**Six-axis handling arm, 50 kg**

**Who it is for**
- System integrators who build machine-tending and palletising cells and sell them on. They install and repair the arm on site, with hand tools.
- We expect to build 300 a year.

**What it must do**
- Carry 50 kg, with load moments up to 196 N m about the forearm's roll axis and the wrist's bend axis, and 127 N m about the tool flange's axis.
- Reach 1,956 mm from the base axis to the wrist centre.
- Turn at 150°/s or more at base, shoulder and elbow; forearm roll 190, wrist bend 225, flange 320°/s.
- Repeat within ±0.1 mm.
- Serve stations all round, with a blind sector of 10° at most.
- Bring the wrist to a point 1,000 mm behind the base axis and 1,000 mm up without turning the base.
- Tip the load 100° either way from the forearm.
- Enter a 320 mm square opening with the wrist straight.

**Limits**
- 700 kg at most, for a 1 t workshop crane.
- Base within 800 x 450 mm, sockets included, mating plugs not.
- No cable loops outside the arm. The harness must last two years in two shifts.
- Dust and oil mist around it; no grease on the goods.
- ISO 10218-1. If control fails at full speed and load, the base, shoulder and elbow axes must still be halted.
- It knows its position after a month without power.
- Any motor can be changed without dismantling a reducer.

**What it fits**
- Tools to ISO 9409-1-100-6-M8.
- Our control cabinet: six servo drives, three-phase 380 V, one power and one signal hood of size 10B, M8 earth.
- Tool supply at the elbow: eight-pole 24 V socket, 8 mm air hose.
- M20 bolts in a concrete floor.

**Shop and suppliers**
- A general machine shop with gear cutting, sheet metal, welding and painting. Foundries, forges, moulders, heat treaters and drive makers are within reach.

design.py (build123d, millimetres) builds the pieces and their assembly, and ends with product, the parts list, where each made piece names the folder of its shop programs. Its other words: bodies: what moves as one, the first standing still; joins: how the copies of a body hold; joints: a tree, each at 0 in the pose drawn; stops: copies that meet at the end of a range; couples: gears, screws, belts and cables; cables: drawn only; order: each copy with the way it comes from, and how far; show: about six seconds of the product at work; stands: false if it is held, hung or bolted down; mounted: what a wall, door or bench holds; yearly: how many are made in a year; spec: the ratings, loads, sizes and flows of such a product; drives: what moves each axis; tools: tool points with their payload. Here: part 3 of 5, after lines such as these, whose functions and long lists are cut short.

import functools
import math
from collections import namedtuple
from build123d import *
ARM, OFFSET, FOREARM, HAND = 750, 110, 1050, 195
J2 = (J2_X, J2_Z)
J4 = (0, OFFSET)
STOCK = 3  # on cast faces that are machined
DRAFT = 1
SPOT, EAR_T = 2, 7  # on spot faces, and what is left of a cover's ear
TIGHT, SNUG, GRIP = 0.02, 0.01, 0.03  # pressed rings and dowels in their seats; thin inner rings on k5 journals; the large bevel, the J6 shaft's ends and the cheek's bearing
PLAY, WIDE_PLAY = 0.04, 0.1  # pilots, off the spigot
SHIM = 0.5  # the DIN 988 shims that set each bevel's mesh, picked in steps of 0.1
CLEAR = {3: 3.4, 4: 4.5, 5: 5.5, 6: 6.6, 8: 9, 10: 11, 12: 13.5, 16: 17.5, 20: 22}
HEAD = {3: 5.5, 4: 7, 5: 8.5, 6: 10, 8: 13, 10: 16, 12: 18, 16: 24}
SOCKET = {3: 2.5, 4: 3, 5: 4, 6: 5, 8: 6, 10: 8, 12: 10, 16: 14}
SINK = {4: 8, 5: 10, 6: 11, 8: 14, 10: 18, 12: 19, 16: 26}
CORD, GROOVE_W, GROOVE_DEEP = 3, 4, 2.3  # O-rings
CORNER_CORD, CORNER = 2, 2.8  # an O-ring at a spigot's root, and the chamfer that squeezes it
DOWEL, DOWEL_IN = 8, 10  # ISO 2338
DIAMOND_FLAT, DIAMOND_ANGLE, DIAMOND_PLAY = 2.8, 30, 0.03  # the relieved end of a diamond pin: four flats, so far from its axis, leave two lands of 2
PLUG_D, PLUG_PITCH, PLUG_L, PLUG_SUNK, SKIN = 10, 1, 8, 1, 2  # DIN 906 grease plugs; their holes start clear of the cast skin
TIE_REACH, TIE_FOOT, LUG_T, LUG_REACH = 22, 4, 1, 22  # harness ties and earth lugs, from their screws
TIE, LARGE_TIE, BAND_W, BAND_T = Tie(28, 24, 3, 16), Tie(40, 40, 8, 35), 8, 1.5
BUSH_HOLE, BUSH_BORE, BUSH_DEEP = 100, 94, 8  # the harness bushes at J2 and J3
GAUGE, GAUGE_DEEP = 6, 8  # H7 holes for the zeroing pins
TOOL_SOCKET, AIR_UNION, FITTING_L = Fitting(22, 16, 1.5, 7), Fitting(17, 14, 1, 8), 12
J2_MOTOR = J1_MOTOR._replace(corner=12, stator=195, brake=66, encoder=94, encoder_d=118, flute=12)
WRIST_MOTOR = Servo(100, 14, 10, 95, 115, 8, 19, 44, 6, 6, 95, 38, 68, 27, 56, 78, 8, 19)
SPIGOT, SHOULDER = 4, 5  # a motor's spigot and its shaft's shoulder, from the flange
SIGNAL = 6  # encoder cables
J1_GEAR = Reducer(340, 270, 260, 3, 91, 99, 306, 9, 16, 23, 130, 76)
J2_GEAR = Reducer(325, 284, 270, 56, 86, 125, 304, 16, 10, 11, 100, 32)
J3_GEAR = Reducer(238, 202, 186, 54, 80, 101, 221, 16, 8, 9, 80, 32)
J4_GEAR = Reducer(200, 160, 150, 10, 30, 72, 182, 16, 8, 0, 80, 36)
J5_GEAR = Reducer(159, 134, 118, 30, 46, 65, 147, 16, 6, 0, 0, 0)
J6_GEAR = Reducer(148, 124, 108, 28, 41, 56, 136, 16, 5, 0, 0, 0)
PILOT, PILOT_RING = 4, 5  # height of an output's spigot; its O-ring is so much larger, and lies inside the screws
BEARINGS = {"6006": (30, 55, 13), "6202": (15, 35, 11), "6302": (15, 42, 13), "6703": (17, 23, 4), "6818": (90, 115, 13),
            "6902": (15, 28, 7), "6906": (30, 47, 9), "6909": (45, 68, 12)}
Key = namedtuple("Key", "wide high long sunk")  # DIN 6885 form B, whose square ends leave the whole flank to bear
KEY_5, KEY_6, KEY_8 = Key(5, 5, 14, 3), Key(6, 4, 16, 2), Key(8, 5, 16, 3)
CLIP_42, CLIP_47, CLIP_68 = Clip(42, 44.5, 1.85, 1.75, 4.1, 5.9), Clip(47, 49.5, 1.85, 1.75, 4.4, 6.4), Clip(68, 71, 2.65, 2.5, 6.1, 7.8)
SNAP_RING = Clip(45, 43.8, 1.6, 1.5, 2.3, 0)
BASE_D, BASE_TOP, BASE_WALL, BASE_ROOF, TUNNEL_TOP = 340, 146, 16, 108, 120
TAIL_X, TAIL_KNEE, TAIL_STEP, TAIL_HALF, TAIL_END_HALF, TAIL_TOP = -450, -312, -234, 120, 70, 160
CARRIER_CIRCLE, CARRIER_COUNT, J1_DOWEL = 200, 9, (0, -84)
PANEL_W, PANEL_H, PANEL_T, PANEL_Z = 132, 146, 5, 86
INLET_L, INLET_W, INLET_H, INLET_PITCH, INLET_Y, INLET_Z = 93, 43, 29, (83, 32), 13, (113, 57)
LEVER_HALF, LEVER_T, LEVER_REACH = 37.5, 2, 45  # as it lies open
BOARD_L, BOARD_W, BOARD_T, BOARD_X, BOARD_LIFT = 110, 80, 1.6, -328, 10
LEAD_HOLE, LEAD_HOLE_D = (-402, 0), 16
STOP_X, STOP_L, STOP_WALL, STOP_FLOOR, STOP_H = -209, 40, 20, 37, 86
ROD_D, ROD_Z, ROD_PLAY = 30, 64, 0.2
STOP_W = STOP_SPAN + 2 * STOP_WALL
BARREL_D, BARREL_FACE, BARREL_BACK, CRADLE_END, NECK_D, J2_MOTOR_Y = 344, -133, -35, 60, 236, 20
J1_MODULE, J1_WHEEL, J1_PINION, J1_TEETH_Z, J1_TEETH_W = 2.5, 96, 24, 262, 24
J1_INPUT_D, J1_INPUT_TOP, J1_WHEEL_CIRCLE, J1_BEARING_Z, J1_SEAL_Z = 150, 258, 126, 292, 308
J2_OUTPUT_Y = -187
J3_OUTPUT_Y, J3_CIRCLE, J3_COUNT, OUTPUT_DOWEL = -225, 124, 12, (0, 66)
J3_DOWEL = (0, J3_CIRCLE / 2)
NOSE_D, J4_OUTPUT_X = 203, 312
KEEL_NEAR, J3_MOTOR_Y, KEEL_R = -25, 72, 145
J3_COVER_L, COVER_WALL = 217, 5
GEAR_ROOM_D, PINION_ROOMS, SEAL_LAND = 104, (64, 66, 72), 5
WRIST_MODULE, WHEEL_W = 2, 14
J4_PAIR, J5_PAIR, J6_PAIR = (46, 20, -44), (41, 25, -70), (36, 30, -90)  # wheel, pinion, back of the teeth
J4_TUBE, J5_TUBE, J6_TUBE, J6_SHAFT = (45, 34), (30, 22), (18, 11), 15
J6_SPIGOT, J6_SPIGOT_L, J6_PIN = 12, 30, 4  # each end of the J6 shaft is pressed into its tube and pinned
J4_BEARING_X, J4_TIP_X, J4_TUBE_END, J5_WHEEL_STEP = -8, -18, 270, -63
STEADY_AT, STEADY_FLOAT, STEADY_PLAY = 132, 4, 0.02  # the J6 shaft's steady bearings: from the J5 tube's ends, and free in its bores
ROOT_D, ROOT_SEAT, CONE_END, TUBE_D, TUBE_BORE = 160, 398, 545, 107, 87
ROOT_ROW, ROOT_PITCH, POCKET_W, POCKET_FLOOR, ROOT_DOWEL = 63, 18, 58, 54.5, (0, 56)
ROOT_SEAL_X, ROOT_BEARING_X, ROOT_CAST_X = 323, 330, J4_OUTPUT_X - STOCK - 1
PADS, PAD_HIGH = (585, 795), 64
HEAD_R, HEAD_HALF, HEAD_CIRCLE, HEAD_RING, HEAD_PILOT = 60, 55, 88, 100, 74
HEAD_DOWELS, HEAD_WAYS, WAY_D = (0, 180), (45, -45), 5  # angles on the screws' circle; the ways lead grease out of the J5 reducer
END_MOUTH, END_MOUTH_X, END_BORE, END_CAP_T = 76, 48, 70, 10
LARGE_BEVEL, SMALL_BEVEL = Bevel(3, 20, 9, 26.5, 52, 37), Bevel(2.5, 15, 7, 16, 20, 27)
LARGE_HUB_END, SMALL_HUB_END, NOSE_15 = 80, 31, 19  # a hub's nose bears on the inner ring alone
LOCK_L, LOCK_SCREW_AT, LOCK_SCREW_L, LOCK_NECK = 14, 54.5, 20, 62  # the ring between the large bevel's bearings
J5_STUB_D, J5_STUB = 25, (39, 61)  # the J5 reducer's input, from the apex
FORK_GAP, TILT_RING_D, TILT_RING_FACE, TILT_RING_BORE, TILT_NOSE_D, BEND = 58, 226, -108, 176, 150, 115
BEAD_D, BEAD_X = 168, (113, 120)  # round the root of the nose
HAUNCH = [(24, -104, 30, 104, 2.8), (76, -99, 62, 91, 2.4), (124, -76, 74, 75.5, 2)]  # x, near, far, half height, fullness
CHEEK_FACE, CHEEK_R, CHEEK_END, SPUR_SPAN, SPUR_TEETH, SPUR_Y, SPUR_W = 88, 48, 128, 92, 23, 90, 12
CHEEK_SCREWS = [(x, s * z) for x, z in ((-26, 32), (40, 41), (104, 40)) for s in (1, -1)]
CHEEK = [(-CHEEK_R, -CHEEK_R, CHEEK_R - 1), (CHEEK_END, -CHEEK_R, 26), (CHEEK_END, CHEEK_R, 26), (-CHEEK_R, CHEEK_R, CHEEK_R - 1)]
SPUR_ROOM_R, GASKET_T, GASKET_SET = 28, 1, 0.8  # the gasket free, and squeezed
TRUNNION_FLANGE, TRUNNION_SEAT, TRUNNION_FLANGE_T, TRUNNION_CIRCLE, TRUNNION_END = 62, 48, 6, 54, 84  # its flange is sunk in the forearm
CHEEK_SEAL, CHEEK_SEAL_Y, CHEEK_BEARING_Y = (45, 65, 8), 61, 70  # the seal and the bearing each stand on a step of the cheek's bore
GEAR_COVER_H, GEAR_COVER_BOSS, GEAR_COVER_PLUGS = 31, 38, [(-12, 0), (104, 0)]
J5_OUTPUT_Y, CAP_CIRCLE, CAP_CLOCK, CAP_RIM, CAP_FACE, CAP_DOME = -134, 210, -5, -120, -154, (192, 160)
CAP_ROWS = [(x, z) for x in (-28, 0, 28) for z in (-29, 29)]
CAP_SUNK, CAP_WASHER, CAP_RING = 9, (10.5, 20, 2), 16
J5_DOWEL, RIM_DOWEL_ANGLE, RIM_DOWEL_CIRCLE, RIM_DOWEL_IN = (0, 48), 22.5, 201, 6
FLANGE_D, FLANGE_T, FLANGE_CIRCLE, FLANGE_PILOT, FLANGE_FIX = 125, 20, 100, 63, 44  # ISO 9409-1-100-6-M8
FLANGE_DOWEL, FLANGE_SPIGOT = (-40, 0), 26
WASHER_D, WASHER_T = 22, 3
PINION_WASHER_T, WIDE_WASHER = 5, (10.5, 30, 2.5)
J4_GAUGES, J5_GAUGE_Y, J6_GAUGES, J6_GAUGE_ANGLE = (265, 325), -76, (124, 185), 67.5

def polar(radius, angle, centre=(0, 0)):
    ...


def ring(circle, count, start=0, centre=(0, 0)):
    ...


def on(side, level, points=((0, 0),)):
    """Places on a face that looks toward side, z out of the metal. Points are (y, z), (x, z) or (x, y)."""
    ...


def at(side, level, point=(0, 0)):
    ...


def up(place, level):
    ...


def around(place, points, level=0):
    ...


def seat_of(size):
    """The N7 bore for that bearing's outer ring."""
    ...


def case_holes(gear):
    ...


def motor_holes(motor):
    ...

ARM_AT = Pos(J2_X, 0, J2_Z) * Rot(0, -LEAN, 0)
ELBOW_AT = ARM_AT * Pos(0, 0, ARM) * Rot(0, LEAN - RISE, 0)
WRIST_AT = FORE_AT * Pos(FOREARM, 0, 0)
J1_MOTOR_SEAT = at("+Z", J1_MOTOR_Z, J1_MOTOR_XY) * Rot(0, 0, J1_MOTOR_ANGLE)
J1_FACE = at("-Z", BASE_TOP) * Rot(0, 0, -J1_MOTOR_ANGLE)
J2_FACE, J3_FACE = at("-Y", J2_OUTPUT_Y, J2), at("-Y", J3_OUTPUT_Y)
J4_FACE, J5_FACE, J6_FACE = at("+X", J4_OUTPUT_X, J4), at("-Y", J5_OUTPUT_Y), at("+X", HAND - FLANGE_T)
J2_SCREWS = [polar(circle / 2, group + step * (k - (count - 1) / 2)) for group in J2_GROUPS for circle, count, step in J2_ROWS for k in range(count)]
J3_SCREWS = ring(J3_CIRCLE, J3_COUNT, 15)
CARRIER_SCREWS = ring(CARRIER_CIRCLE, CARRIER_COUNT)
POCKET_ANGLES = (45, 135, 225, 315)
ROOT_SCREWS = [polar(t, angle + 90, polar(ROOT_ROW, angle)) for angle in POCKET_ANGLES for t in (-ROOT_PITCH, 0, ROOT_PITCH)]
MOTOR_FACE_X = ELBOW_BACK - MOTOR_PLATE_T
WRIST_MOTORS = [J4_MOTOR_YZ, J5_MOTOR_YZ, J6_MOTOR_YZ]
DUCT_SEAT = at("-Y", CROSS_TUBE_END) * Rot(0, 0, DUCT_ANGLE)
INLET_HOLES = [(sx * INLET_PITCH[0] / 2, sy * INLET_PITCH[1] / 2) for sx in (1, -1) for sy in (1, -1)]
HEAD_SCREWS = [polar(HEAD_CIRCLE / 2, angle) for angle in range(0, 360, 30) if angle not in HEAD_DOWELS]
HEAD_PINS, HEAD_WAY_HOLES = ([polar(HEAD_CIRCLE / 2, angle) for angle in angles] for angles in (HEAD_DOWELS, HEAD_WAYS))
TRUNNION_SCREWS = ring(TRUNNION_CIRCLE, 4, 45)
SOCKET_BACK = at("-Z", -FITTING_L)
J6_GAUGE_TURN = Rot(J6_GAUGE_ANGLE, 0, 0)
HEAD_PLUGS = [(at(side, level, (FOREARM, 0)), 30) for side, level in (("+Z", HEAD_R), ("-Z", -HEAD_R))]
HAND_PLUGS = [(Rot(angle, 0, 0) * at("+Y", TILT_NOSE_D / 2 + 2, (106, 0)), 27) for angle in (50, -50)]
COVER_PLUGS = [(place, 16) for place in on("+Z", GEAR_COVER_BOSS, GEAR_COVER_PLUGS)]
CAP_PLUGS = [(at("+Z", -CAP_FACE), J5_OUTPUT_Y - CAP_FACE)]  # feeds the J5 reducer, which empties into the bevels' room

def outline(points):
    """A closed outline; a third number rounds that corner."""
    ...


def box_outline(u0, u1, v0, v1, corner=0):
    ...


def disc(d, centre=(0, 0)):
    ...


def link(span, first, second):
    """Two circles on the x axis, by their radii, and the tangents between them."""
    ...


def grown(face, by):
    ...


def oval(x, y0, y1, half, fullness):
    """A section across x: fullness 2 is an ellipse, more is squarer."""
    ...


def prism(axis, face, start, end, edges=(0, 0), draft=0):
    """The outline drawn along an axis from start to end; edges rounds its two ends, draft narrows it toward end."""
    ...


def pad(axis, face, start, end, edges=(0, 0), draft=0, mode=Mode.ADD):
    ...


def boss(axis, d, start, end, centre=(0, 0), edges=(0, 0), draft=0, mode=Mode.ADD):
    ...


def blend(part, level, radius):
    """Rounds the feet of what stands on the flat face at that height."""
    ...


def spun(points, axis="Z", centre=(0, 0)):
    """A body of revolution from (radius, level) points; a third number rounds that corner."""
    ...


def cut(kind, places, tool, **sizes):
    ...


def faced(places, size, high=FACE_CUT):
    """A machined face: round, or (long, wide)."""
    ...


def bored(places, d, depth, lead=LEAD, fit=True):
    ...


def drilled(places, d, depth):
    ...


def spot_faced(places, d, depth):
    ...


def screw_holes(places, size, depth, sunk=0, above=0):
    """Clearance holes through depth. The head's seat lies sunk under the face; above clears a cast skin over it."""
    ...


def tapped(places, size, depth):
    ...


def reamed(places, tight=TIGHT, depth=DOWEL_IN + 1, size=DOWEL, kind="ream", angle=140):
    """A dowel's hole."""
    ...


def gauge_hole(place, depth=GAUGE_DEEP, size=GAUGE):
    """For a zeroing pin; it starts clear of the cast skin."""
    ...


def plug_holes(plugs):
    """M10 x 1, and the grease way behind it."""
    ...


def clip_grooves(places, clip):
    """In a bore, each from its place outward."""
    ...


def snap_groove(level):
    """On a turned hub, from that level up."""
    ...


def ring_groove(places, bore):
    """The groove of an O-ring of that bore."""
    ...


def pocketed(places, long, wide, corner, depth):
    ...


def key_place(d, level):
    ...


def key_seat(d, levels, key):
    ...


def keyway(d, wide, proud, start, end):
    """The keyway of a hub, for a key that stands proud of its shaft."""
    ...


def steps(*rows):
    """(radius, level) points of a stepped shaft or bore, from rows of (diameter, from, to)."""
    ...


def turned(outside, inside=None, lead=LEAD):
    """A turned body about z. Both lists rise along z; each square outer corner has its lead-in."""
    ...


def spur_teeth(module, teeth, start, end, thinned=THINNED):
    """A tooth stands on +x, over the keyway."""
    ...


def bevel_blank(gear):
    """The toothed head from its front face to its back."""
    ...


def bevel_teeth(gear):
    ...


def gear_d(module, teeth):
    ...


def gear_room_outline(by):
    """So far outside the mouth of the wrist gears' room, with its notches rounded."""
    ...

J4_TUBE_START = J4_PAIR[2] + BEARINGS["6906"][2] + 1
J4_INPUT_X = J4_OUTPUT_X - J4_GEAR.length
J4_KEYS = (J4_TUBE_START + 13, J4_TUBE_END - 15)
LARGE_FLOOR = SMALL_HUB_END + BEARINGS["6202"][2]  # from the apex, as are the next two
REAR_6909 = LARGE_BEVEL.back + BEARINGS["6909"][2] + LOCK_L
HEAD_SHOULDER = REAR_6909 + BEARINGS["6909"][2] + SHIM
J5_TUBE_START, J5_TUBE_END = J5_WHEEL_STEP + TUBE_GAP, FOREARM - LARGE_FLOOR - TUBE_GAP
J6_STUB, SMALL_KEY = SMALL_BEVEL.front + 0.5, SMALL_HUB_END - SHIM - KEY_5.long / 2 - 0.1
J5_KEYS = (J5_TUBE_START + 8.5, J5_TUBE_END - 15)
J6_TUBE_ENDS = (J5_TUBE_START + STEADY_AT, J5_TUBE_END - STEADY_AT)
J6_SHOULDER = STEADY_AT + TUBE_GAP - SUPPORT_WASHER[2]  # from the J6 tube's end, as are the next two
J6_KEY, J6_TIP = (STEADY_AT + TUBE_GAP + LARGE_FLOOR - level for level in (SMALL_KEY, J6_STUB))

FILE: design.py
def make_j4_tube():
    collar = J4_BEARING_X + BEARINGS["6909"][2]
    with BuildPart() as part:
        turned(steps((J4_TUBE[0] + SNUG, J4_TUBE_START, collar), (50, collar, J4_INPUT_X), (J4_TUBE[0] - TIGHT, J4_INPUT_X, J4_TUBE_END)), steps((J4_TUBE[1], J4_TUBE_START, J4_TUBE_END)))
        key_seat(J4_TUBE[0], J4_KEYS, KEY_8)
    return part.solid()


def make_j5_tube():
    """Both ends are ground inside for the J6 shaft's steady bearings."""
    seat, rear, front = BEARINGS["6703"][1] + STEADY_PLAY, J6_TUBE_ENDS[0] + STEADY_FLOAT, J6_TUBE_ENDS[1] - STEADY_FLOAT
    with BuildPart() as part:
        turned(steps((J5_TUBE[0], J5_TUBE_START, J5_TUBE_END)), steps((seat, J5_TUBE_START, rear), (J5_TUBE[1], rear, front), (seat, front, J5_TUBE_END)), 0.3)
        key_seat(J5_TUBE[0], J5_KEYS, KEY_6)
    return part.solid()

def j6_pin_holes(*levels):
    drilled(on("+Y", J6_TUBE[0] / 2 + 1, [(0, level) for level in levels]), J6_PIN, J6_TUBE[0] + 2)


def make_j6_shaft():
    """A drawn tube. The steady bearings stand against its two ends; with them the shaft first whirls above 5000 rpm, and it works to 3470."""
    (start, end), deep = J6_TUBE_ENDS, J6_SPIGOT_L + 1
    with BuildPart() as part:
        turned(steps((J6_TUBE[0], start, end)), steps((J6_SPIGOT, start, start + deep), (J6_TUBE[1], start + deep, end - deep), (J6_SPIGOT, end - deep, end)), 0)
        j6_pin_holes(start + J6_SPIGOT_L / 2, end - J6_SPIGOT_L / 2)
    return part.solid()


def make_j6_shaft_end():
    """Its end screw clamps a gear and a bearing against the solid shoulder."""
    bore, _, wide = BEARINGS["6703"]
    with BuildPart() as part:
        turned(steps((J6_SPIGOT + GRIP, -J6_SPIGOT_L, 0), (bore + SNUG, 0, wide), (bore - WIDE_PLAY, wide, J6_SHOULDER), (J6_SHAFT, J6_SHOULDER, J6_TIP)), lead=0.3)
        key_seat(J6_SHAFT, [J6_KEY], KEY_5)
        tapped(at("+Z", J6_TIP), 6, 15)
        j6_pin_holes(-J6_SPIGOT_L / 2)
    return part.solid()


def make_end_washer():
    with BuildPart() as part:
        with BuildSketch():
            Circle(WASHER_D / 2)
            Circle(CLEAR[6] / 2, mode=Mode.SUBTRACT)
        extrude(amount=WASHER_T)
    return part.solid()


# ================================================================ forearm
@functools.cache
def forearm_body():
    root, tube, start = ROOT_D / 2, TUBE_D / 2, ROOT_CAST_X
    with BuildPart() as part:
        add(spun([(0, start), (root, start), (root, ROOT_SEAT - 14, 200), (tube, CONE_END, 400), (tube, FOREARM), (0, FOREARM)], "X"))
        for way in (1, -1):
            pad("Z", outline([(start, 0), (start - 5, 0), (start - 5, way * ROOT_D), polar(ROOT_D, way * (90 - DRAFT), (start, 0))]), -ROOT_D, ROOT_D, mode=Mode.SUBTRACT)
            boss("Y", 2 * HEAD_R, 0, way * (HEAD_HALF + STOCK), (FOREARM, 0), draft=DRAFT)
            for x in PADS:
                pad("Y", box_outline(x - 17, x + 17, tube - 22, PAD_HIGH + STOCK, 4), 0, way * 24, (0, 3), DRAFT)
    return part.solid()


@functools.cache
def forearm_core():
    shoulder, lip, bore, neck = FOREARM - HEAD_SHOULDER, ROOT_BEARING_X + BEARINGS["6006"][2], TUBE_BORE / 2, BEARINGS["6909"][1] / 2 - STOCK
    with BuildPart() as part:
        add(spun([(0, ROOT_CAST_X), (22, ROOT_CAST_X), (22, lip + 6), (bore, lip + 16, 8), (bore, shoulder - 44, 20), (neck, shoulder - 14), (neck, FOREARM + HEAD_R), (0, FOREARM + HEAD_R)], "X"))
        for size, end in (("6909", -HEAD_HALF - STOCK), ("6302", HEAD_HALF + STOCK)):
            boss("Y", BEARINGS[size][1] - 2 * STOCK, math.copysign(22, end), end, (FOREARM, 0))
    return part.solid()


def forearm_casting():
    with BuildPart() as part:
        add(forearm_body())
        add(forearm_core(), mode=Mode.SUBTRACT)
    return part.solid()


def make_forearm():
    head, seat = (FOREARM, 0), BEARINGS["6909"][1]
    with BuildPart() as part:
        add(forearm_casting())
        root = at("-X", J4_OUTPUT_X)
        faced(root, ROOT_D + 8)
        bored(root, J4_GEAR.pilot, PILOT + 1)
        bored(root * Pos(0, 0, -PILOT - 1), seat_of("6006"), ROOT_BEARING_X + BEARINGS["6006"][2] - J4_OUTPUT_X - PILOT - 1)
        ring_groove(root, J4_GEAR.pilot + PILOT_RING)
        reamed(at("-X", J4_OUTPUT_X, ROOT_DOWEL))
        screw_holes(on("-X", J4_OUTPUT_X, ROOT_SCREWS), 8, ROOT_SEAT - J4_OUTPUT_X)
        for angle in POCKET_ANGLES:
            pocketed(Rot(angle - 90, 0, 0) * Pos(ROOT_SEAT + 80, 0, ROOT_D / 2), 160, POCKET_W, 4.2, ROOT_D / 2 - POCKET_FLOOR)
        gauge_hole(at("-Y", -ROOT_D / 2, (J4_GAUGES[1], 0)))
        # the end: the shafts pass a wider bore, and slide into a short H7 seat
        bored(at("+X", FOREARM + HEAD_R), END_MOUTH, HEAD_R - END_MOUTH_X, 0, False)
        bored(at("+X", FOREARM + END_MOUTH_X), END_BORE, END_MOUTH_X + LARGE_BEVEL.back - 1)
        bored(at("+X", FOREARM - LARGE_BEVEL.back + 1), seat, HEAD_SHOULDER - LARGE_BEVEL.back + 1, 0.8)
        tapped([at(side, way * (TUBE_D / 2 + SKIN), (FOREARM - LOCK_SCREW_AT, 0)) for side, way in (("+Z", 1), ("-Z", -1))], 8, (TUBE_D - seat) / 2 + 8)
        # the faces of the J5 adapter and of the trunnion
        near, far = at("-Y", -HEAD_HALF, head), at("+Y", HEAD_HALF, head)
        faced([near, far], 2 * HEAD_R + 8)
        bored(near, HEAD_PILOT, PILOT)
        bored(up(near, -PILOT), seat, 35 - PILOT, 0.8)
        tapped(around(near, HEAD_SCREWS), 8, 18)
        reamed(around(near, HEAD_PINS))
        drilled(around(near, HEAD_WAY_HOLES), WAY_D, HEAD_HALF - 12)
        ring_groove(near, HEAD_RING)
        bored(far, TRUNNION_FLANGE + 1, HEAD_HALF - TRUNNION_SEAT, fit=False)
        bored(at("+Y", TRUNNION_SEAT, head), BEARINGS["6302"][1], 25, CORNER)
        tapped(around(at("+Y", TRUNNION_SEAT, head), TRUNNION_SCREWS), 4, 12)
        plug_holes(HEAD_PLUGS)
        faced(on("+Z", PAD_HIGH, [(x, 0) for x in PADS]), (44, 62))
        tapped(on("+Z", PAD_HIGH, [(x, y) for x in PADS for y in (-14, 14)]), 6, 11)
    return part.solid()


# ================================================================ wrist
def make_large_bevel():
    """Pressed on the J5 tube. A snap ring shuts its two bearings and their spacer in"""
    gear = LARGE_BEVEL
    with BuildPart() as part:
        turned(bevel_blank(gear) + steps((BEARINGS["6909"][0], gear.back, LARGE_HUB_END)), steps((seat_of("6202"), gear.front, LARGE_FLOOR), (J5_TUBE[0] - GRIP, LARGE_FLOOR, LARGE_HUB_END)), 0.3)
        snap_groove(REAR_6909 + BEARINGS["6909"][2])
        keyway(J5_TUBE[0], KEY_6.wide, KEY_6.high - KEY_6.sunk, LARGE_FLOOR, LARGE_HUB_END)
        bevel_teeth(gear)
    return part.solid()


def make_hub_spacer():
    """Between the inner rings on the large bevel"""
    with BuildPart() as part:
        turned(steps((52, 0, LOCK_L)), steps((BEARINGS["6909"][0] + 0.2, 0, LOCK_L)), 0.3)
    return part.solid()


def make_lock_ring():
    """Two pointed screws bear on its cone, and so clamp the rear bearing's outer ring on the shim and the forearm's shoulder. From the apex"""
    outside, foot = BEARINGS["6909"][1] - WIDE_PLAY, LOCK_SCREW_AT + 0.5
    with BuildPart() as part:
        turned(steps((LOCK_NECK, REAR_6909 - LOCK_L + 0.1, foot), (outside, foot + (outside - LOCK_NECK) / 2, REAR_6909)), steps((55, REAR_6909 - LOCK_L + 0.1, REAR_6909)))
    return part.solid()


def make_j5_input_bevel():
    """Slides onto the J5 reducer's input on the bench, and is clamped there by a screw"""
    gear, floor, end = LARGE_BEVEL, J5_STUB[0], J5_STUB[1] - SHIM
    with BuildPart() as part:
        turned(bevel_blank(gear) + steps((BEARINGS["6909"][0] + SNUG, gear.back, end)), steps((WIDE_WASHER[1] + 2, gear.front, floor), (J5_STUB_D, floor, end)), 0.3)
        snap_groove(gear.back + BEARINGS["6909"][2])
        keyway(J5_STUB_D, KEY_8.wide, KEY_8.high - KEY_8.sunk, floor, end)
        bevel_teeth(gear)
    return part.solid()


def make_small_bevel():
    """On the J6 shaft and on the J6 reducer"""
    gear, end = SMALL_BEVEL, SMALL_HUB_END - SHIM
    with BuildPart() as part:
        turned(bevel_blank(gear._replace(back_d=28, back=end - 1)) + steps((22, end - 1, end)), steps((J6_SHAFT, gear.front, end)), 0.3)
        keyway(J6_SHAFT, KEY_5.wide, KEY_5.high - KEY_5.sunk, gear.front, end)
        bevel_teeth(gear)
    return part.solid()


SPUR_END = SPUR_Y + SPUR_W
SPUR_KEY = (TRUNNION_END + SPUR_END) / 2


def make_bevel_shaft():
    """The cross shaft on the J5 axis, and the one before the J6 reducer"""
    gear = SMALL_BEVEL._replace(back=SMALL_BEVEL.back - SHIM)
    with BuildPart() as part:
        turned(bevel_blank(gear) + steps((J6_SHAFT, gear.back, SPUR_END - 0.5)), [(0, gear.front), (0, SPUR_END - 0.5)], 0.3)
        tapped(at("+Z", SPUR_END - 0.5), 6, 15)
        key_seat(J6_SHAFT, [SPUR_KEY], KEY_5)
        bevel_teeth(gear)
    return part.solid()


def make_spur_gear():
    with BuildPart() as part:
        turned(steps((NOSE_15, TRUNNION_END, TRUNNION_END + 1), (30, TRUNNION_END + 1, SPUR_Y), (gear_d(WRIST_MODULE, SPUR_TEETH), SPUR_Y, SPUR_END)), steps((J6_SHAFT, TRUNNION_END, SPUR_END)), 0.3)
        keyway(J6_SHAFT, KEY_5.wide, KEY_5.high - KEY_5.sunk, TRUNNION_END, SPUR_END)
        spur_teeth(WRIST_MODULE, SPUR_TEETH, SPUR_Y, SPUR_END)
    return part.solid()


IDLER_BEARING_Y = SPUR_END - BEARINGS["6902"][2]


def make_idler():
    with BuildPart() as part:
        turned(steps((gear_d(WRIST_MODULE, SPUR_TEETH), SPUR_Y, SPUR_END)), steps((24, SPUR_Y, IDLER_BEARING_Y), (seat_of("6902"), IDLER_BEARING_Y, SPUR_END)))
        spur_teeth(WRIST_MODULE, SPUR_TEETH, SPUR_Y, SPUR_END)
    return part.solid()


def make_idler_pin():
    """Its collar is the washer of the bearing's inner ring"""
    with BuildPart() as part:
        turned(steps((12 - TIGHT, CHEEK_FACE - 5, CHEEK_FACE), (19, CHEEK_FACE, IDLER_BEARING_Y), (J6_SHAFT, IDLER_BEARING_Y, SPUR_END - 0.2)), steps((CLEAR[6], CHEEK_FACE - 5, SPUR_END - 0.2)), 0.3)
    return part.solid()


def spacer(size, outside):
    """Between the inner rings on a bevel shaft, so that its end screw clamps through steel and not through the balls"""
    length = TRUNNION_END - SMALL_BEVEL.back - 2 * BEARINGS[size][2]
    with BuildPart() as part:
        turned(steps((outside, 0, length)), steps((J6_SHAFT + 0.2, 0, length)), 0.3)
    return part.solid()


def make_bearing_spacer():
    return spacer("6302", 21)


def make_cross_shaft_spacer():
    return spacer("6902", NOSE_15)


def make_trunnion():
    """Carries the cross shaft, and the far cheek's seal and bearing on one ground journal"""
    (_, bore, wide), start, flange = BEARINGS["6902"], SMALL_BEVEL.back, TRUNNION_SEAT + TRUNNION_FLANGE_T
    with BuildPart() as part:
        turned(steps((BEARINGS["6302"][1] - PLAY, start, TRUNNION_SEAT), (TRUNNION_FLANGE, TRUNNION_SEAT, flange), (BEARINGS["6909"][0], flange, TRUNNION_END)),
               steps((seat_of("6902"), start, start + wide), (bore - 4, start + wide, TRUNNION_END - wide - 0.2), (seat_of("6902"), TRUNNION_END - wide - 0.2, TRUNNION_END)))
        screw_holes(on("+Z", flange, TRUNNION_SCREWS), 4, TRUNNION_FLANGE_T)
    return part.solid()


def make_j5_adapter():
    """Joins the J5 reducer's case to the forearm. Its bore passes the input bevel with its bearing"""
    gear = J5_GEAR
    start, floor, rim = HEAD_HALF - PILOT + 1, -J5_OUTPUT_Y - gear.length - 1, -J5_OUTPUT_Y - gear.back
    with BuildPart() as part:
        turned(steps((HEAD_PILOT - PLAY, start, HEAD_HALF), (2 * HEAD_R, HEAD_HALF, FORK_GAP), (gear.flange + 1, FORK_GAP, rim)),
               steps((BEARINGS["6909"][1] + 1, start, floor), (gear.body, floor, rim - CORNER)) + [(gear.body / 2 + CORNER, rim)])
        screw_holes(on("+Z", floor, HEAD_SCREWS), 8, floor - HEAD_HALF, 8)
        reamed(on("+Z", floor, HEAD_PINS), 0, floor - HEAD_HALF + 1)
        drilled(on("+Z", floor, HEAD_WAY_HOLES), WAY_D, floor - HEAD_HALF + 0.5)
        tapped(on("+Z", rim, case_holes(gear)), gear.bolt, 15)
        gauge_hole(at("+Y", (gear.flange + 1) / 2, (0, -J5_GAUGE_Y)), GAUGE_DEEP - 1)
    return part.solid()


@functools.cache
def tilting_body_casting():
    nose_end, floor = HAND - FLANGE_T - J6_GEAR.back + STOCK, HAND - FLANGE_T - J6_GEAR.length + 2
    reach = (TUBE_D / 2 + 3.5) / math.sin(math.radians(BEND))
    wing = lambda side: polar(220, side * (180 - BEND), (reach, 0))
    with BuildPart() as part:
        add(Solid.make_loft([oval(*row) for row in HAUNCH]))
        boss("X", TILT_NOSE_D + 3, 56, nose_end)
        boss("X", BEAD_D, *BEAD_X, edges=(1.5, 3))
        pad("Y", outline(CHEEK), FORK_GAP - 20, CHEEK_FACE + STOCK)
        boss("Y", TILT_RING_D, TILT_RING_FACE - STOCK, -FORK_GAP - 1, edges=(0, 8))
        # the fork: room for the forearm at both ends of the bend
        pad("Y", outline([(reach, 0), wing(1), (-150, wing(1)[1]), (-150, wing(-1)[1]), wing(-1)]), -FORK_GAP, FORK_GAP, mode=Mode.SUBTRACT)
        boss("Y", 2 * HEAD_R + 6, -FORK_GAP - 0.5, FORK_GAP + 0.5, mode=Mode.SUBTRACT)
        boss("Y", TILT_RING_BORE - 2 * STOCK, TILT_RING_FACE - 5, -FORK_GAP + 0.5, mode=Mode.SUBTRACT)
        boss("Y", TRUNNION_FLANGE + 1 - 2 * STOCK, FORK_GAP, CHEEK_FACE + 5, mode=Mode.SUBTRACT)
        boss("X", J6_GEAR.body - 2 * STOCK, floor, nose_end + 1, mode=Mode.SUBTRACT)
        boss("Y", BEARINGS["6302"][1] - 2 * STOCK, 0, CHEEK_FACE + 5, (SPUR_SPAN, 0), mode=Mode.SUBTRACT)
        # the room of the last bevel pair, round the boss of its bearings
        room = spun([(0, SPUR_SPAN - 16), (12, SPUR_SPAN - 16, 10), (56, SPUR_SPAN + 5, 8), (56, floor + 2), (0, floor + 2)], "X")
        add(room.cut(prism("Y", box_outline(SPUR_SPAN - 30, floor + 4, -30, 30), SMALL_BEVEL.back - 1, CHEEK_FACE)), mode=Mode.SUBTRACT)
    return part.solid()


def make_tilting_body():
    with BuildPart() as part:
        add(tilting_body_casting())
        ring_face, cheek, nose = at("-Y", TILT_RING_FACE), at("+Y", CHEEK_FACE), J6_FACE * Pos(0, 0, -J6_GEAR.back)
        faced(ring_face, TILT_RING_D + 6)
        bored(ring_face, TILT_RING_BORE, -TILT_RING_FACE - FORK_GAP + 0.5)
        tapped(around(ring_face, ring(CAP_CIRCLE, 8, CAP_CLOCK)), 8, 20)
        reamed(ring_face * Pos(polar(RIM_DOWEL_CIRCLE / 2, CAP_CLOCK + RIM_DOWEL_ANGLE)), depth=2 * DOWEL_IN - RIM_DOWEL_IN + 1)
        faced(cheek * Pos((CHEEK_END - CHEEK_R) / 2, 0), (CHEEK_END + CHEEK_R + 10, 2 * CHEEK_R + 10))
        bored(cheek, BEARINGS["6909"][1] - GRIP, CHEEK_FACE - CHEEK_BEARING_Y)
        bored(at("+Y", CHEEK_BEARING_Y), CHEEK_SEAL[1], CHEEK_BEARING_Y - CHEEK_SEAL_Y, 0.3)
        bored(at("+Y", CHEEK_SEAL_Y), TRUNNION_FLANGE + 1, CHEEK_SEAL_Y - FORK_GAP + 0.5, 0, False)
        clip_grooves(at("+Y", CHEEK_BEARING_Y + BEARINGS["6909"][2]), CLIP_68)
        bored(cheek * Pos(SPUR_SPAN, 0), BEARINGS["6302"][1], CHEEK_FACE - SMALL_BEVEL.front + 4)
        clip_grooves([at("+Y", level, (SPUR_SPAN, 0)) for level in (TRUNNION_END, TRUNNION_END - BEARINGS["6302"][2] - CLIP_42.wide)], CLIP_42)
        bored(cheek * Pos(SPUR_SPAN / 2, 0), 12, 6, 0.3)
        tapped(cheek * Pos(SPUR_SPAN / 2, 0, -6), 6, 14)
        tapped(on("+Y", CHEEK_FACE, CHEEK_SCREWS), 5, 12)
        faced(nose, TILT_NOSE_D + 10)
        bored(nose, J6_GEAR.body, J6_GEAR.length - J6_GEAR.back + 1, CORNER)
        tapped(around(nose, case_holes(J6_GEAR)), J6_GEAR.bolt, 14)
        plug_holes(HAND_PLUGS)
        gauge_hole(at("+Z", TILT_RING_D / 2, (0, J5_GAUGE_Y)), (TILT_RING_D - TILT_RING_BORE) / 2 + 2)
        gauge_hole(J6_GAUGE_TURN * at("+Y", TILT_NOSE_D / 2 + 2, (J6_GAUGES[0], 0)))
    return part.solid()


def make_wrist_cap():
    """Centres on the J5 output, and carries its torque to the tilting body."""
    seat, rim, face, output = -TILT_RING_FACE, -CAP_RIM, -CAP_FACE, -J5_OUTPUT_Y
    with BuildPart() as part:
        turned(steps((TILT_RING_BORE - WIDE_PLAY, seat - 4, seat), (TILT_RING_D, seat, rim)) + [(CAP_DOME[0] / 2, rim), (CAP_DOME[0] / 2 - 3, rim + 16), (CAP_DOME[1] / 2, face - 3), (CAP_DOME[1] / 2 - 8, face)],
               steps((J5_GEAR.flange + 5, seat - 4, seat + 5), (J5_GEAR.body + 5, seat + 5, output - 2), (J5_GEAR.output + PLAY, output - 2, output),
                     (CAP_RING + 2 * CORD, output, output + GROOVE_DEEP)) + [(0, output + GROOVE_DEEP), (0, face)], 1)
        screw_holes(on("+Z", rim, ring(CAP_CIRCLE, 8)), 8, rim - seat)
        screw_holes(on("+Z", face, CAP_ROWS), 10, face - output)
        spot_faced(on("+Z", face, CAP_ROWS), CAP_WASHER[1] + 1, CAP_SUNK)
        reamed(at("-Z", output, J5_DOWEL))
        reamed(at("-Z", seat, polar(RIM_DOWEL_CIRCLE / 2, RIM_DOWEL_ANGLE)), 0, RIM_DOWEL_IN + 1)
        plug_holes(CAP_PLUGS)
    return part.solid()


def gear_cover_casting():
    with BuildPart() as part:
        pad("Z", outline(CHEEK), -STOCK, EAR_T + SPOT, draft=2 * DRAFT)
        pad("Z", link(SPUR_SPAN, 33, 33), 0, GEAR_COVER_H, (0, 6), DRAFT)
        blend(part, EAR_T + SPOT, 2)
        for centre in GEAR_COVER_PLUGS:
            boss("Z", 22, GEAR_COVER_H - 1, GEAR_COVER_BOSS, centre, (0, 1), 2 * DRAFT)
        pad("Z", link(SPUR_SPAN, SPUR_ROOM_R, SPUR_ROOM_R), -STOCK, GEAR_COVER_H - COVER_WALL, (0, 2), DRAFT, Mode.SUBTRACT)
    return part.solid()


def make_gear_cover():
    """Over the spur gears of J6"""
    with BuildPart() as part:
        add(gear_cover_casting())
        faced(at("-Z", 0, ((CHEEK_END - CHEEK_R) / 2, 0)), (CHEEK_END + CHEEK_R + 16, 2 * CHEEK_R + 16))
        screw_holes(on("+Z", EAR_T, CHEEK_SCREWS), 5, EAR_T, above=SPOT + 2.5)
        plug_holes(COVER_PLUGS)
    return part.solid()


def make_cover_gasket():
    """Under the gear cover"""
    with BuildPart() as part:
        with BuildSketch():
            add(outline(CHEEK))
            add(link(SPUR_SPAN, SPUR_ROOM_R, SPUR_ROOM_R), mode=Mode.SUBTRACT)
            with Locations(*CHEEK_SCREWS):
                Circle(CLEAR[5] / 2, mode=Mode.SUBTRACT)
        extrude(amount=GASKET_T)
    return part.solid()


def make_tool_flange():
    with BuildPart() as part:
        turned(steps((FLANGE_SPIGOT - PLAY, -3, 0), (FLANGE_D, 0, FLANGE_T)), [(0, -3), (0, FLANGE_T - 6)] + steps((FLANGE_PILOT, FLANGE_T - 6, FLANGE_T)), 1)
        screw_holes(on("+Z", FLANGE_T - 6, ring(FLANGE_FIX, 6, 30)), 8, FLANGE_T - 6, 8.5)
        tapped(on("+Z", FLANGE_T, ring(FLANGE_CIRCLE, 6, 30)), 8, FLANGE_T + 3)
        reamed(at("+Z", FLANGE_T, (FLANGE_CIRCLE / 2, 0)), 0)
        reamed(at("-Z", 0, FLANGE_DOWEL))
        gauge_hole(Rot(0, 0, J6_GAUGE_ANGLE) * at("+X", FLANGE_D / 2, (0, J6_GAUGES[1] - HAND + FLANGE_T)))
    return part.solid()


# ================================================================ bought parts
@functools.cache
def make_screw(size, length):
    """ISO 4762"""
    with BuildPart() as part:
        add(spun([(0, -length), (size / 2 - 0.5, -length), (size / 2, 0.5 - length), (size / 2, 0), (HEAD[size] / 2, 0), (HEAD[size] / 2, 0.9 * size), (HEAD[size] / 2 - 0.1 * size, size), (0, size)]))
        with BuildSketch(Plane.XY.offset(size)):
            RegularPolygon(SOCKET[size] / 2, 6, major_radius=False)
        extrude(amount=-0.55 * size, mode=Mode.SUBTRACT)
    return part.solid()


def make_grease_plug():
    """DIN 906 M10 x 1."""
    with BuildPart() as part:
        boss("Z", PLUG_D, -PLUG_L, 0)
        with BuildSketch():
            RegularPolygon(2.5, 6, major_radius=False)
        extrude(amount=-4, mode=Mode.SUBTRACT)
    return part.solid()


def make_lock_screw():
    """ISO 4027 M8, from its point"""
    with BuildPart() as part:
        add(spun([(0, 0), (1, 0), (4, 3), (4, LOCK_SCREW_L), (0, LOCK_SCREW_L)]))
        with BuildSketch(Plane.XY.offset(LOCK_SCREW_L)):
            RegularPolygon(2, 6, major_radius=False)
        extrude(amount=-5, mode=Mode.SUBTRACT)
    return part.solid()


def hexagon_nut(across, high, size):
    with BuildPart() as part:
        with BuildSketch():
            RegularPolygon(across / 2, 6, major_radius=False)
            Circle(size / 2, mode=Mode.SUBTRACT)
        extrude(amount=high)
    return part.solid()


def make_board_spacer():
    with BuildPart() as part:
        add(hexagon_nut(5.5, BOARD_LIFT, 3))
        boss("Z", 3, -6, 2)
    return part.solid()


def plain_ring(bore, outside, wide):
    return spun(steps((outside, 0, wide), (bore, wide, 0)))


def make_dowel():
    long = 2 * DOWEL_IN
    return spun([(0, 0), (DOWEL / 2 - 0.8, 0), (DOWEL / 2, 0.8), (DOWEL / 2, long - 0.8), (DOWEL / 2 - 0.8, long), (0, long)])


def make_diamond_pin():
    """Clocks a piece that a pilot or a dowel centres. The round end is pressed in with x toward that centre, so that the lands bear only round the axis"""
    cutter, long = 10, DOWEL
    flats = [Rot(0, 0, half + side * DIAMOND_ANGLE - 90) * at("-Z", 0, (0, DIAMOND_FLAT + cutter / 2)) for half in (0, 180) for side in (1, -1)]
    with BuildPart() as part:
        turned(steps((DOWEL, 0, 2 * DOWEL_IN)), lead=0.8)
        pad("Z", (disc(DOWEL + 1) - disc(DOWEL - DIAMOND_PLAY)).face(), 0, DOWEL_IN, mode=Mode.SUBTRACT)
        for flat in flats:
            cut("flank", flat, prism("Z", Pos(-long / 2, 0) * link(long, cutter / 2, cutter / 2), 0, -DOWEL_IN), long=long, d=cutter, depth=DOWEL_IN, name="flat")
    return part.solid()


def make_key(key):
    return prism("Z", box_outline(-key.long / 2, key.long / 2, -key.wide / 2, key.wide / 2), -key.sunk, key.high - key.sunk)


def make_o_ring(bore, cord):
    return Solid.make_torus((bore + cord) / 2, cord / 2)


def make_plate_o_ring():
    """As it lies in the motor plate's groove."""
    path = gear_room_outline(SEAL_LAND).outer_wire()
    return Solid.sweep(Plane(path @ 0, z_dir=path % 0) * disc(CORD), path)


def tie_band(axis, tie, across, along):
    bundle = Pos(across, tie.lift) * box_outline(-tie.wide / 2, tie.wide / 2, -tie.high / 2, tie.high / 2, tie.corner)
    pad(axis, grown(bundle, BAND_T), along - BAND_W / 2, along + BAND_W / 2)
    pad(axis, bundle, along - BAND_W / 2, along + BAND_W / 2, mode=Mode.SUBTRACT)


def make_large_tie():
    """A saddle and its band. The bundle runs along x, over the screw."""
    start, end = TIE_REACH - BAND_W / 2, TIE_REACH + BAND_W / 2
    with BuildPart() as part:
        pad("Z", box_outline(-8, end, -8, 8, 2), 0, TIE_FOOT)
        pad("X", box_outline(-8, 8, TIE_FOOT - 1, LARGE_TIE.lift), start, end)
        tie_band("X", LARGE_TIE, 0, TIE_REACH)
        boss("Z", CLEAR[6], 0, TIE_FOOT, mode=Mode.SUBTRACT)
    return part.solid()


def make_tie():
    """A flat saddle and its band. The bundle runs along y, beside the screw."""
    with BuildPart() as part:
        pad("Z", box_outline(-8, TIE_REACH + 8, -6, 6, 2), 0, TIE_FOOT)
        tie_band("Y", TIE, TIE_REACH, 0)
        boss("Z", CLEAR[6], 0, TIE_FOOT, mode=Mode.SUBTRACT)
    return part.solid()


def make_earth_lug():
    with BuildPart() as part:
        pad("Z", link(LUG_REACH - 8, 6, 2), 0, LUG_T)
        boss("X", 6.5, LUG_REACH - 10, LUG_REACH, (0, 3.5))
        boss("Z", 6.4, 0, LUG_T, mode=Mode.SUBTRACT)
    return part.solid()


def make_warning_sign():
    """Says to secure the arm before the motor comes off, since its brake goes with it"""
    return prism("Z", box_outline(-25, 25, -10, 10, 2), 0, 1)


def make_grommet():
    return spun(steps((LEAD_HOLE_D, -17, 0), (LEAD_HOLE_D + 4, 0, 2), (11, 2, -17)))


def make_harness_bush():
    """With rounded lips."""
    hole, bore = BUSH_HOLE / 2, BUSH_BORE / 2
    return spun([(bore, -BUSH_DEEP, 2.5), (hole, -BUSH_DEEP), (hole, 0), (hole + 3, 0), (hole + 3, 2.5, 1), (bore, 2.5, 4)])


def ball_row(size, play=0):
    bore, outside, wide = BEARINGS[size]
    return Pos(0, 0, wide / 2) * Solid.make_torus((bore + outside) / 4, 0.15 * (outside - bore) + play)


def inner_ring(size):
    """With the deep groove that takes thrust both ways."""
    bore, outside, wide = BEARINGS[size]
    with BuildPart() as part:
        add(plain_ring(bore, bore + 0.32 * (outside - bore), wide))
        add(ball_row(size, 0.05), mode=Mode.SUBTRACT)
    return part.solid()


def outer_ring(size):
    """With its balls and seals."""
    bore, outside, wide = BEARINGS[size]
    race, land = bore + 0.32 * (outside - bore) + 0.1, bore + 0.7 * (outside - bore)
    with BuildPart() as part:
        add(spun(steps((outside, 0, wide), (land, wide, wide - 0.3), (race, wide - 0.3, 0.3), (land, 0.3, 0))))
        add(ball_row(size))
    return part.solid()


def lip_seal(bore, outside, wide):
    return spun([(outside / 2, 0), (outside / 2, wide), (bore / 2 + 2, wide), (bore / 2, 2), (bore / 2 + 2, 1), (bore / 2 + 3.5, wide - 2), (outside / 2 - 2, wide - 2), (outside / 2 - 2, 0)])


def make_end_cap():
    outside = END_BORE / 2
    return spun([(outside, 0), (outside, END_CAP_T), (0, END_CAP_T), (0, END_CAP_T - 2), (outside - 2, END_CAP_T - 2), (outside - 2, 0)])


def make_circlip(clip):
    """DIN 472, as it lies in its groove, with the two lugs for the pliers."""
    outside = clip.groove / 2
    with BuildPart() as part:
        with BuildSketch():
            Circle(outside)
            with Locations((clip.back / 4, 0)):
                Circle(outside - 0.75 * clip.back, mode=Mode.SUBTRACT)
            add((disc(clip.groove) - disc(clip.groove - 2 * clip.lug)) & outline([(0, 0), polar(clip.groove, -28), polar(clip.groove, 28)]))
            add(outline([(0, 0), polar(clip.groove, -12), polar(clip.groove, 12)]), mode=Mode.SUBTRACT)
            with Locations(*[polar(outside - 0.6 * clip.lug, angle) for angle in (20, -20)]):
                Circle(1.25 if clip.seat < 65 else 1.5, mode=Mode.SUBTRACT)
        extrude(amount=clip.thick)
    return part.solid()


def make_snap_ring():
    with BuildPart() as part:
        with BuildSketch():
            Circle(SNAP_RING.groove / 2 + SNAP_RING.back)
            Circle(SNAP_RING.groove / 2, mode=Mode.SUBTRACT)
            with Locations((SNAP_RING.seat / 2, 0)):
                Rectangle(8, 4, mode=Mode.SUBTRACT)
        extrude(amount=SNAP_RING.thick)
    return part.solid()


def make_eye_bolt():
    """DIN 580 M20"""
    with BuildPart() as part:
        add(spun([(0, -30), (9, -30), (10, -29), (10, 0), (20, 0), (20, 4), (12, 13), (0, 13)]))
        with Locations(at("-Y", 0, (0, 35))):
            Torus(28, 8)
    return part.solid()

def make_inlet():
    """With its locking lever open, and its keyed insert."""
    pivot = INLET_H - 12
    with BuildPart() as part:
        pad("Z", box_outline(-INLET_L / 2, INLET_L / 2, -INLET_W / 2, INLET_W / 2, 4), 0, 4)
        pad("Z", box_outline(-35, 35, -17, 17, 3), -12, 0)
        pad("Z", box_outline(LEVER_T - LEVER_HALF, LEVER_HALF - LEVER_T, -INLET_W / 2, INLET_W / 2, 4), 4, INLET_H)
        pad("Z", outline([(-32, -14), (32, -14), (32, 8), (26, 14), (-32, 14)]), INLET_H - 10, INLET_H, mode=Mode.SUBTRACT)
        boss("X", 8, -LEVER_HALF, LEVER_HALF, (0, pivot))
        for way in (1, -1):
            pad("X", Pos(0, pivot) * link(LEVER_REACH - 5, 7, 5), way * (LEVER_HALF - LEVER_T), way * LEVER_HALF)
        boss("X", 8, -LEVER_HALF, LEVER_HALF, (LEVER_REACH - 5, pivot))
        screw_holes(on("+Z", 4, INLET_HOLES), 4, 4)
    return part.solid()


def make_tool_socket():
    """It takes a plug at either end. A rib keys the outer one, and a flat the inner."""
    with BuildPart() as part:
        add(spun([(0, -FITTING_L), *steps((TOOL_SOCKET.thread, -FITTING_L, 0), (TOOL_SOCKET.head, 0, 5), (12, 5, -3)), (0, -3)]))
        pad("Z", box_outline(4.5, 7, -1, 1), -3, 4)
        add(SOCKET_BACK * plug_nose(TOOL_SOCKET.line), mode=Mode.SUBTRACT)
    return part.solid()


def make_air_union():
    """It takes a hose at either end."""
    return spun(steps((AIR_UNION.thread, -FITTING_L, 0), (AIR_UNION.head, 0, 5), (AIR_UNION.line, 5, -2), (AIR_UNION.line - 2, -2, -FITTING_L)))


def motor_section(motor):
    """Square, with flutes that clear the key for its four screws."""
    with BuildSketch() as sketch:
        Rectangle(motor.frame, motor.frame)
        with PolarLocations((motor.circle - HEAD[motor.bolt]) / 2 - 3 + motor.flute + 15, 4, 45):
            SlotCenterToCenter(30, 2 * motor.flute, mode=Mode.SUBTRACT)
    return sketch.face()


def socket_places(motor):
    """Of the power and brake plug, and of the encoder's."""
    return (at("+X", motor.brake_d / 2 + 1.5, (0, -motor.stator - motor.brake / 2)), at("+X", motor.encoder_d / 2 + 1.5, (0, -motor.stator - motor.brake - motor.encoder / 2)))


def plug_nose(lead):
    """Round, with a flat that keys it."""
    with BuildSketch() as sketch:
        Circle(lead / 2 + 2)
        with Locations((lead / 2 + 3, 0)):
            Rectangle(4, lead + 4, mode=Mode.SUBTRACT)
    return prism("Z", sketch.face(), -6, 0)


def plug_size(lead):
    """Half its width, and its height."""
    return (1.25 * lead, 2 * lead) if lead > WRIST_MOTOR.lead else (lead / 2 + 4, lead + 4)


def socket(place, lead):
    half = plug_size(lead)[0] + 1
    add(place * prism("Z", box_outline(-half, half, -half, half), -8, 0))
    add(place * plug_nose(lead), mode=Mode.SUBTRACT)


def make_plug(lead):
    half, high = plug_size(lead)
    with BuildPart() as part:
        pad("Z", box_outline(-half, half, -half, half, 2), 0, high)
        add(plug_nose(lead))
    return part.solid()


def motor_stator(motor):
    half, journal = motor.frame / 2, motor.shaft + 6.1
    with BuildPart() as part:
        pad("Z", box_outline(-half, half, -half, half, motor.corner), -motor.flange, 0)
        pad("Z", motor_section(motor), -motor.stator, -motor.flange)
        boss("Z", motor.spigot - PLAY, 0, SPIGOT)
        add(spun([(0, -motor.stator), *steps((journal, -motor.stator, 14 - motor.stator), (half + 1, 14 - motor.stator, -20), (journal, -20, SPIGOT)), (0, SPIGOT)]), mode=Mode.SUBTRACT)
        screw_holes(on("-Z", -motor.flange, motor_holes(motor)), motor.bolt, motor.flange)
    return part.solid()


def motor_rotor(motor):
    """With its magnets, the brake disc, the encoder disc and the key."""
    journal, disc_z, end = motor.shaft + 6, -motor.stator - motor.brake / 2, -motor.stator - motor.brake - 12
    with BuildPart() as part:
        add(spun([(0, end), *steps((30, end, end + 2), (12, end + 2, disc_z - 3), (0.44 * motor.frame, disc_z - 3, disc_z + 3), (journal, disc_z + 3, 15 - motor.stator),
                                   (motor.frame / 2, 15 - motor.stator, -21), (journal, -21, SHOULDER), (motor.shaft, SHOULDER, motor.reach)), (0, motor.reach)]))
        key = Key(motor.key, 6, motor.reach - 16, 3.5 if motor.key < 8 else 3)
        add(key_place(motor.shaft, (motor.reach + SHOULDER) / 2) * make_key(key))
        tapped(at("+Z", motor.reach), motor.tapped, 2.4 * motor.tapped + 2)
    return part.solid()


def motor_brake(motor):
    start, end = -motor.stator - motor.brake, -motor.stator
    middle = (start + end) / 2
    with BuildPart() as part:
        pad("Z", motor_section(motor) if motor.brake_d == motor.frame else disc(motor.brake_d), start, end)
        socket(socket_places(motor)[0], motor.lead)
        add(spun([(0, start), *steps((14, start, middle - 3.3), (0.44 * motor.frame + 2, middle - 3.3, middle + 3.3), (motor.shaft + 8, middle + 3.3, end)), (0, end)]), mode=Mode.SUBTRACT)
    return part.solid()


def motor_encoder(motor):
    end, half = -motor.stator - motor.brake, motor.encoder_d / 2
    with BuildPart() as part:
        pad("Z", box_outline(-half, half, -half, half, 10) if motor is J2_MOTOR else disc(motor.encoder_d), end - motor.encoder, end, (3, 0))
        socket(socket_places(motor)[1], SIGNAL)
        boss("Z", 36, end - 16, end, mode=Mode.SUBTRACT)
    return part.solid()


def waist(gear, play):
    """The output's outside: two main bearings, and the cycloid discs between them."""
    third = gear.length // 3
    return steps((gear.output + play, -gear.length, third - gear.length), (gear.output - 16 + play, third - gear.length + play, -third - play), (gear.output + play, -third, 0))


def reducer_case(gear):
    nose = [(gear.body, -gear.front, -3)] if gear.front > 3 else []
    with BuildPart() as part:
        turned(steps((gear.body - PLAY, -gear.length, -gear.back), (gear.flange, -gear.back, -gear.front), *nose), waist(gear, 0.1)[:-1] + [(gear.output / 2 + 0.05, -3)], 1)
        screw_holes(on("+Z", -gear.front, case_holes(gear)), gear.bolt, gear.back - gear.front, gear.sunk)
    return part.solid()


Output = namedtuple("Output", "gear holes size depth dowel recess")  # recess: round the input, diameter and length
OUTPUTS = {1: Output(J1_GEAR, CARRIER_SCREWS, 16, 28, (J1_DOWEL[0], -J1_DOWEL[1]), (J1_INPUT_D + 0.1, 40)), 2: Output(J2_GEAR, J2_SCREWS, 12, 28, OUTPUT_DOWEL, (32.1, 20)),
           3: Output(J3_GEAR, J3_SCREWS, 12, 22, J3_DOWEL, (32.1, 20)), 4: Output(J4_GEAR, ROOT_SCREWS, 8, 18, ROOT_DOWEL, (62.1, 56)),
           5: Output(J5_GEAR, CAP_ROWS, 10, 20, J5_DOWEL, (24.1, 45)), 6: Output(J6_GEAR, ring(FLANGE_FIX, 6, 30), 8, 19, FLANGE_DOWEL, (30.1, 32))}


def reducer_output(axis):
    gear, holes, size, depth, dowel, (room, deep) = OUTPUTS[axis]
    with BuildPart() as part:
        add(spun([(0, -gear.length), *waist(gear, 0), (0, 0)]))
        if gear.pilot:
            boss("Z", gear.pilot - PLAY, 0, PILOT)
            boss("Z", gear.bore, -gear.length, PILOT, mode=Mode.SUBTRACT)
        if gear is J6_GEAR:
            boss("Z", FLANGE_SPIGOT, -4, 0, mode=Mode.SUBTRACT)
        boss("Z", room, -gear.length, deep - gear.length, mode=Mode.SUBTRACT)
        if gear is J5_GEAR:  # the grease passes from the middle of the output, between the gears, to the back
            boss("Z", 9, deep - gear.length, 0, mode=Mode.SUBTRACT)
            pad("Z", box_outline(-20, 20, -4, 4, 3), -gear.length, deep - gear.length + 4, mode=Mode.SUBTRACT)
        if axis > 3:  # the race of the input's own bearing
            boss("Z", room + 4, deep - gear.length - 8.05, deep - gear.length - 1.95, mode=Mode.SUBTRACT)
        tapped(on("+Z", 0, holes), size, depth)
        reamed(at("+Z", 0, dowel), 0)
    return part.solid()


def make_j1_input():
    low = BASE_TOP + J1_GEAR.length - 39
    with BuildPart() as part:
        turned(steps((J1_INPUT_D, low, J1_INPUT_TOP)), steps((J1_GEAR.bore, low, J1_INPUT_TOP - 6), (BEARINGS["6818"][0], J1_INPUT_TOP - 6, J1_INPUT_TOP)))
        tapped(on("+Z", J1_INPUT_TOP, ring(J1_WHEEL_CIRCLE, 6)), 8, 15)
    return part.solid()


J2_DRAW, J3_DRAW = 130, 160  # the screws that draw these inputs onto their motors
DRAW_IN = 18


def input_shaft(motor, length, draw):
    """From the motor's flange."""
    neck, seat = motor.reach + 2, motor.reach - DRAW_IN + draw
    with BuildPart() as part:
        turned(steps((50, SHOULDER, neck + 12), (31, neck + 12, length)), steps((motor.shaft, SHOULDER, neck), (CLEAR[10], neck, seat), (SINK[10], seat, length)))
        keyway(motor.shaft, motor.key, 3, SHOULDER, neck)
    return part.solid()


def input_end(d, start, end):
    """The end that runs in the reducer, with its bearing."""
    return (d, start, end - 7), (d + 4, end - 7, end - 1), (d, end - 1, end)


def make_j4_input():
    with BuildPart() as part:
        turned(steps(*input_end(62, J4_INPUT_X, J4_INPUT_X + 55)), steps((J4_TUBE[0], J4_INPUT_X, J4_TUBE_END + 1), (J4_GEAR.bore, J4_TUBE_END + 1, J4_INPUT_X + 55)))
        keyway(J4_TUBE[0], KEY_8.wide, KEY_8.high - KEY_8.sunk, J4_INPUT_X, J4_TUBE_END)
    return part.solid()


def make_j5_input():
    start, end, back = J5_STUB[0] + 0.5, J5_STUB[1], -J5_OUTPUT_Y - J5_GEAR.length
    with BuildPart() as part:
        turned(steps((J5_STUB_D, start, end), (38, end, back - 1), *input_end(24, back - 1, back + 44)))
        add(key_place(J5_STUB_D, sum(J5_STUB) / 2) * make_key(KEY_8), mode=Mode.SUBTRACT)
        tapped(at("-Z", start), 10, 20)
    return part.solid()


def make_j6_input():
    back = HAND - FLANGE_T - J6_GEAR.length - SPUR_SPAN
    with BuildPart() as part:
        turned(steps((J6_SHAFT, J6_STUB, SMALL_HUB_END), *input_end(30, SMALL_HUB_END, back + 31)), lead=0.3)
        add(key_place(J6_SHAFT, SMALL_KEY) * make_key(KEY_5), mode=Mode.SUBTRACT)
        tapped(at("-Z", J6_STUB), 6, 15)
    return part.solid()


# ================================================================ where the drives stand
def axis_of(place):
    return Plane(place).z_dir


def bearing_on(place, other):
    """The angle about place's axis at which the other gear stands, and the way its teeth run there."""
    seen = (place.inverse() * other * Pos(0, 0, 30)).position
    angle = math.degrees(math.atan2(seen.Y, seen.X))
    return angle, Plane(place * Rot(0, 0, angle)).y_dir


def sense(follower, driver):
    return round(bearing_on(follower, driver)[1].dot(bearing_on(driver, follower)[1]))


def meshed(place, teeth, driver, driver_teeth):
    """place, turned so that a gap takes the driver's tooth."""
    pitches = -bearing_on(driver, place)[0] * driver_teeth / 360
    return place * Rot(0, 0, bearing_on(place, driver)[0] + (sense(place, driver) * pitches + 0.5) % 1 * 360 / teeth)


FLIP = Rot(180, 0, 0)
ALONG = ELBOW_AT * at("+X", 0, J4)  # z runs down the forearm
J1_MOTOR_AT = J1_MOTOR_SEAT * Rot(0, 180, -90)  # its plugs stand clear of the harness on the J1 axis
J2_MOTOR_AT = at("+Y", J2_MOTOR_Y, J2) * Rot(0, 180, 0)
J3_MOTOR_AT = ELBOW_AT * at("-Y", J3_MOTOR_Y)
WRIST_MOTOR_AT = [ELBOW_AT * at("+X", MOTOR_FACE_X, centre) * Rot(0, 0, -90) for centre in WRIST_MOTORS]
J1_ROTOR_AT = meshed(J1_MOTOR_AT, J1_PINION, Location(), J1_WHEEL)
WRIST_ROTOR_AT = [meshed(place, pinion, ALONG, wheel) for place, (wheel, pinion, _) in zip(WRIST_MOTOR_AT, (J4_PAIR, J5_PAIR, J6_PAIR))]
APEX = ALONG * Pos(0, 0, FOREARM) * FLIP
J6_ENDS_AT = [up(ALONG, J6_TUBE_ENDS[0]) * FLIP, up(ALONG, J6_TUBE_ENDS[1])]
J5_INPUT_AT = meshed(WRIST_AT * at("-Y", 0), LARGE_BEVEL.teeth, APEX, LARGE_BEVEL.teeth)
CROSS_AT = meshed(WRIST_AT * at("+Y", 0), SMALL_BEVEL.teeth, APEX, SMALL_BEVEL.teeth)
IDLER_AT = meshed(WRIST_AT * at("+Y", 0, (SPUR_SPAN / 2, 0)), SPUR_TEETH, CROSS_AT, SPUR_TEETH)
LAST_AT = meshed(WRIST_AT * at("+Y", 0, (SPUR_SPAN, 0)), SPUR_TEETH, IDLER_AT, SPUR_TEETH)
J6_INPUT_AT = meshed(WRIST_AT * at("+X", SPUR_SPAN), SMALL_BEVEL.teeth, LAST_AT, SMALL_BEVEL.teeth)
CASE_AT = {1: J1_FACE, 2: J2_FACE, 3: ELBOW_AT * J3_FACE, 4: ELBOW_AT * J4_FACE, 5: WRIST_AT * J5_FACE, 6: WRIST_AT * J6_FACE}
OUTPUT_AT = {**CASE_AT, 1: at("-Z", BASE_TOP), 2: ARM_AT * at("-Y", J2_OUTPUT_Y), 3: ARM_AT * at("-Y", J3_OUTPUT_Y, (0, ARM)), 5: CASE_AT[5] * Rot(0, 0, CAP_CLOCK)}
CAP_AT = WRIST_AT * at("-Y", 0) * Rot(0, 0, CAP_CLOCK)
TRUNNION_AT = WRIST_AT * at("+Y", 0)
PANEL_AT = at("-X", TAIL_X, (0, PANEL_Z)) * Rot(0, 0, 180)
J3_COVER_AT = ELBOW_AT * at("+Y", J3_MOTOR_Y)
DUCT_AT = ELBOW_AT * DUCT_SEAT
BOARD_AT = Pos(BOARD_X, 0, TAIL_TOP + BOARD_LIFT)
STOP_AT = Pos(STOP_X, 0, BASE_TOP)
SLIDER_AT = up(STOP_AT, ROD_Z)
ROD_ENDS = [SLIDER_AT * at(side, way * STOP_W / 2) for side, way in (("+Y", 1), ("-Y", -1))]
GEAR_COVER_AT = up(TRUNNION_AT, CHEEK_FACE + GASKET_SET)
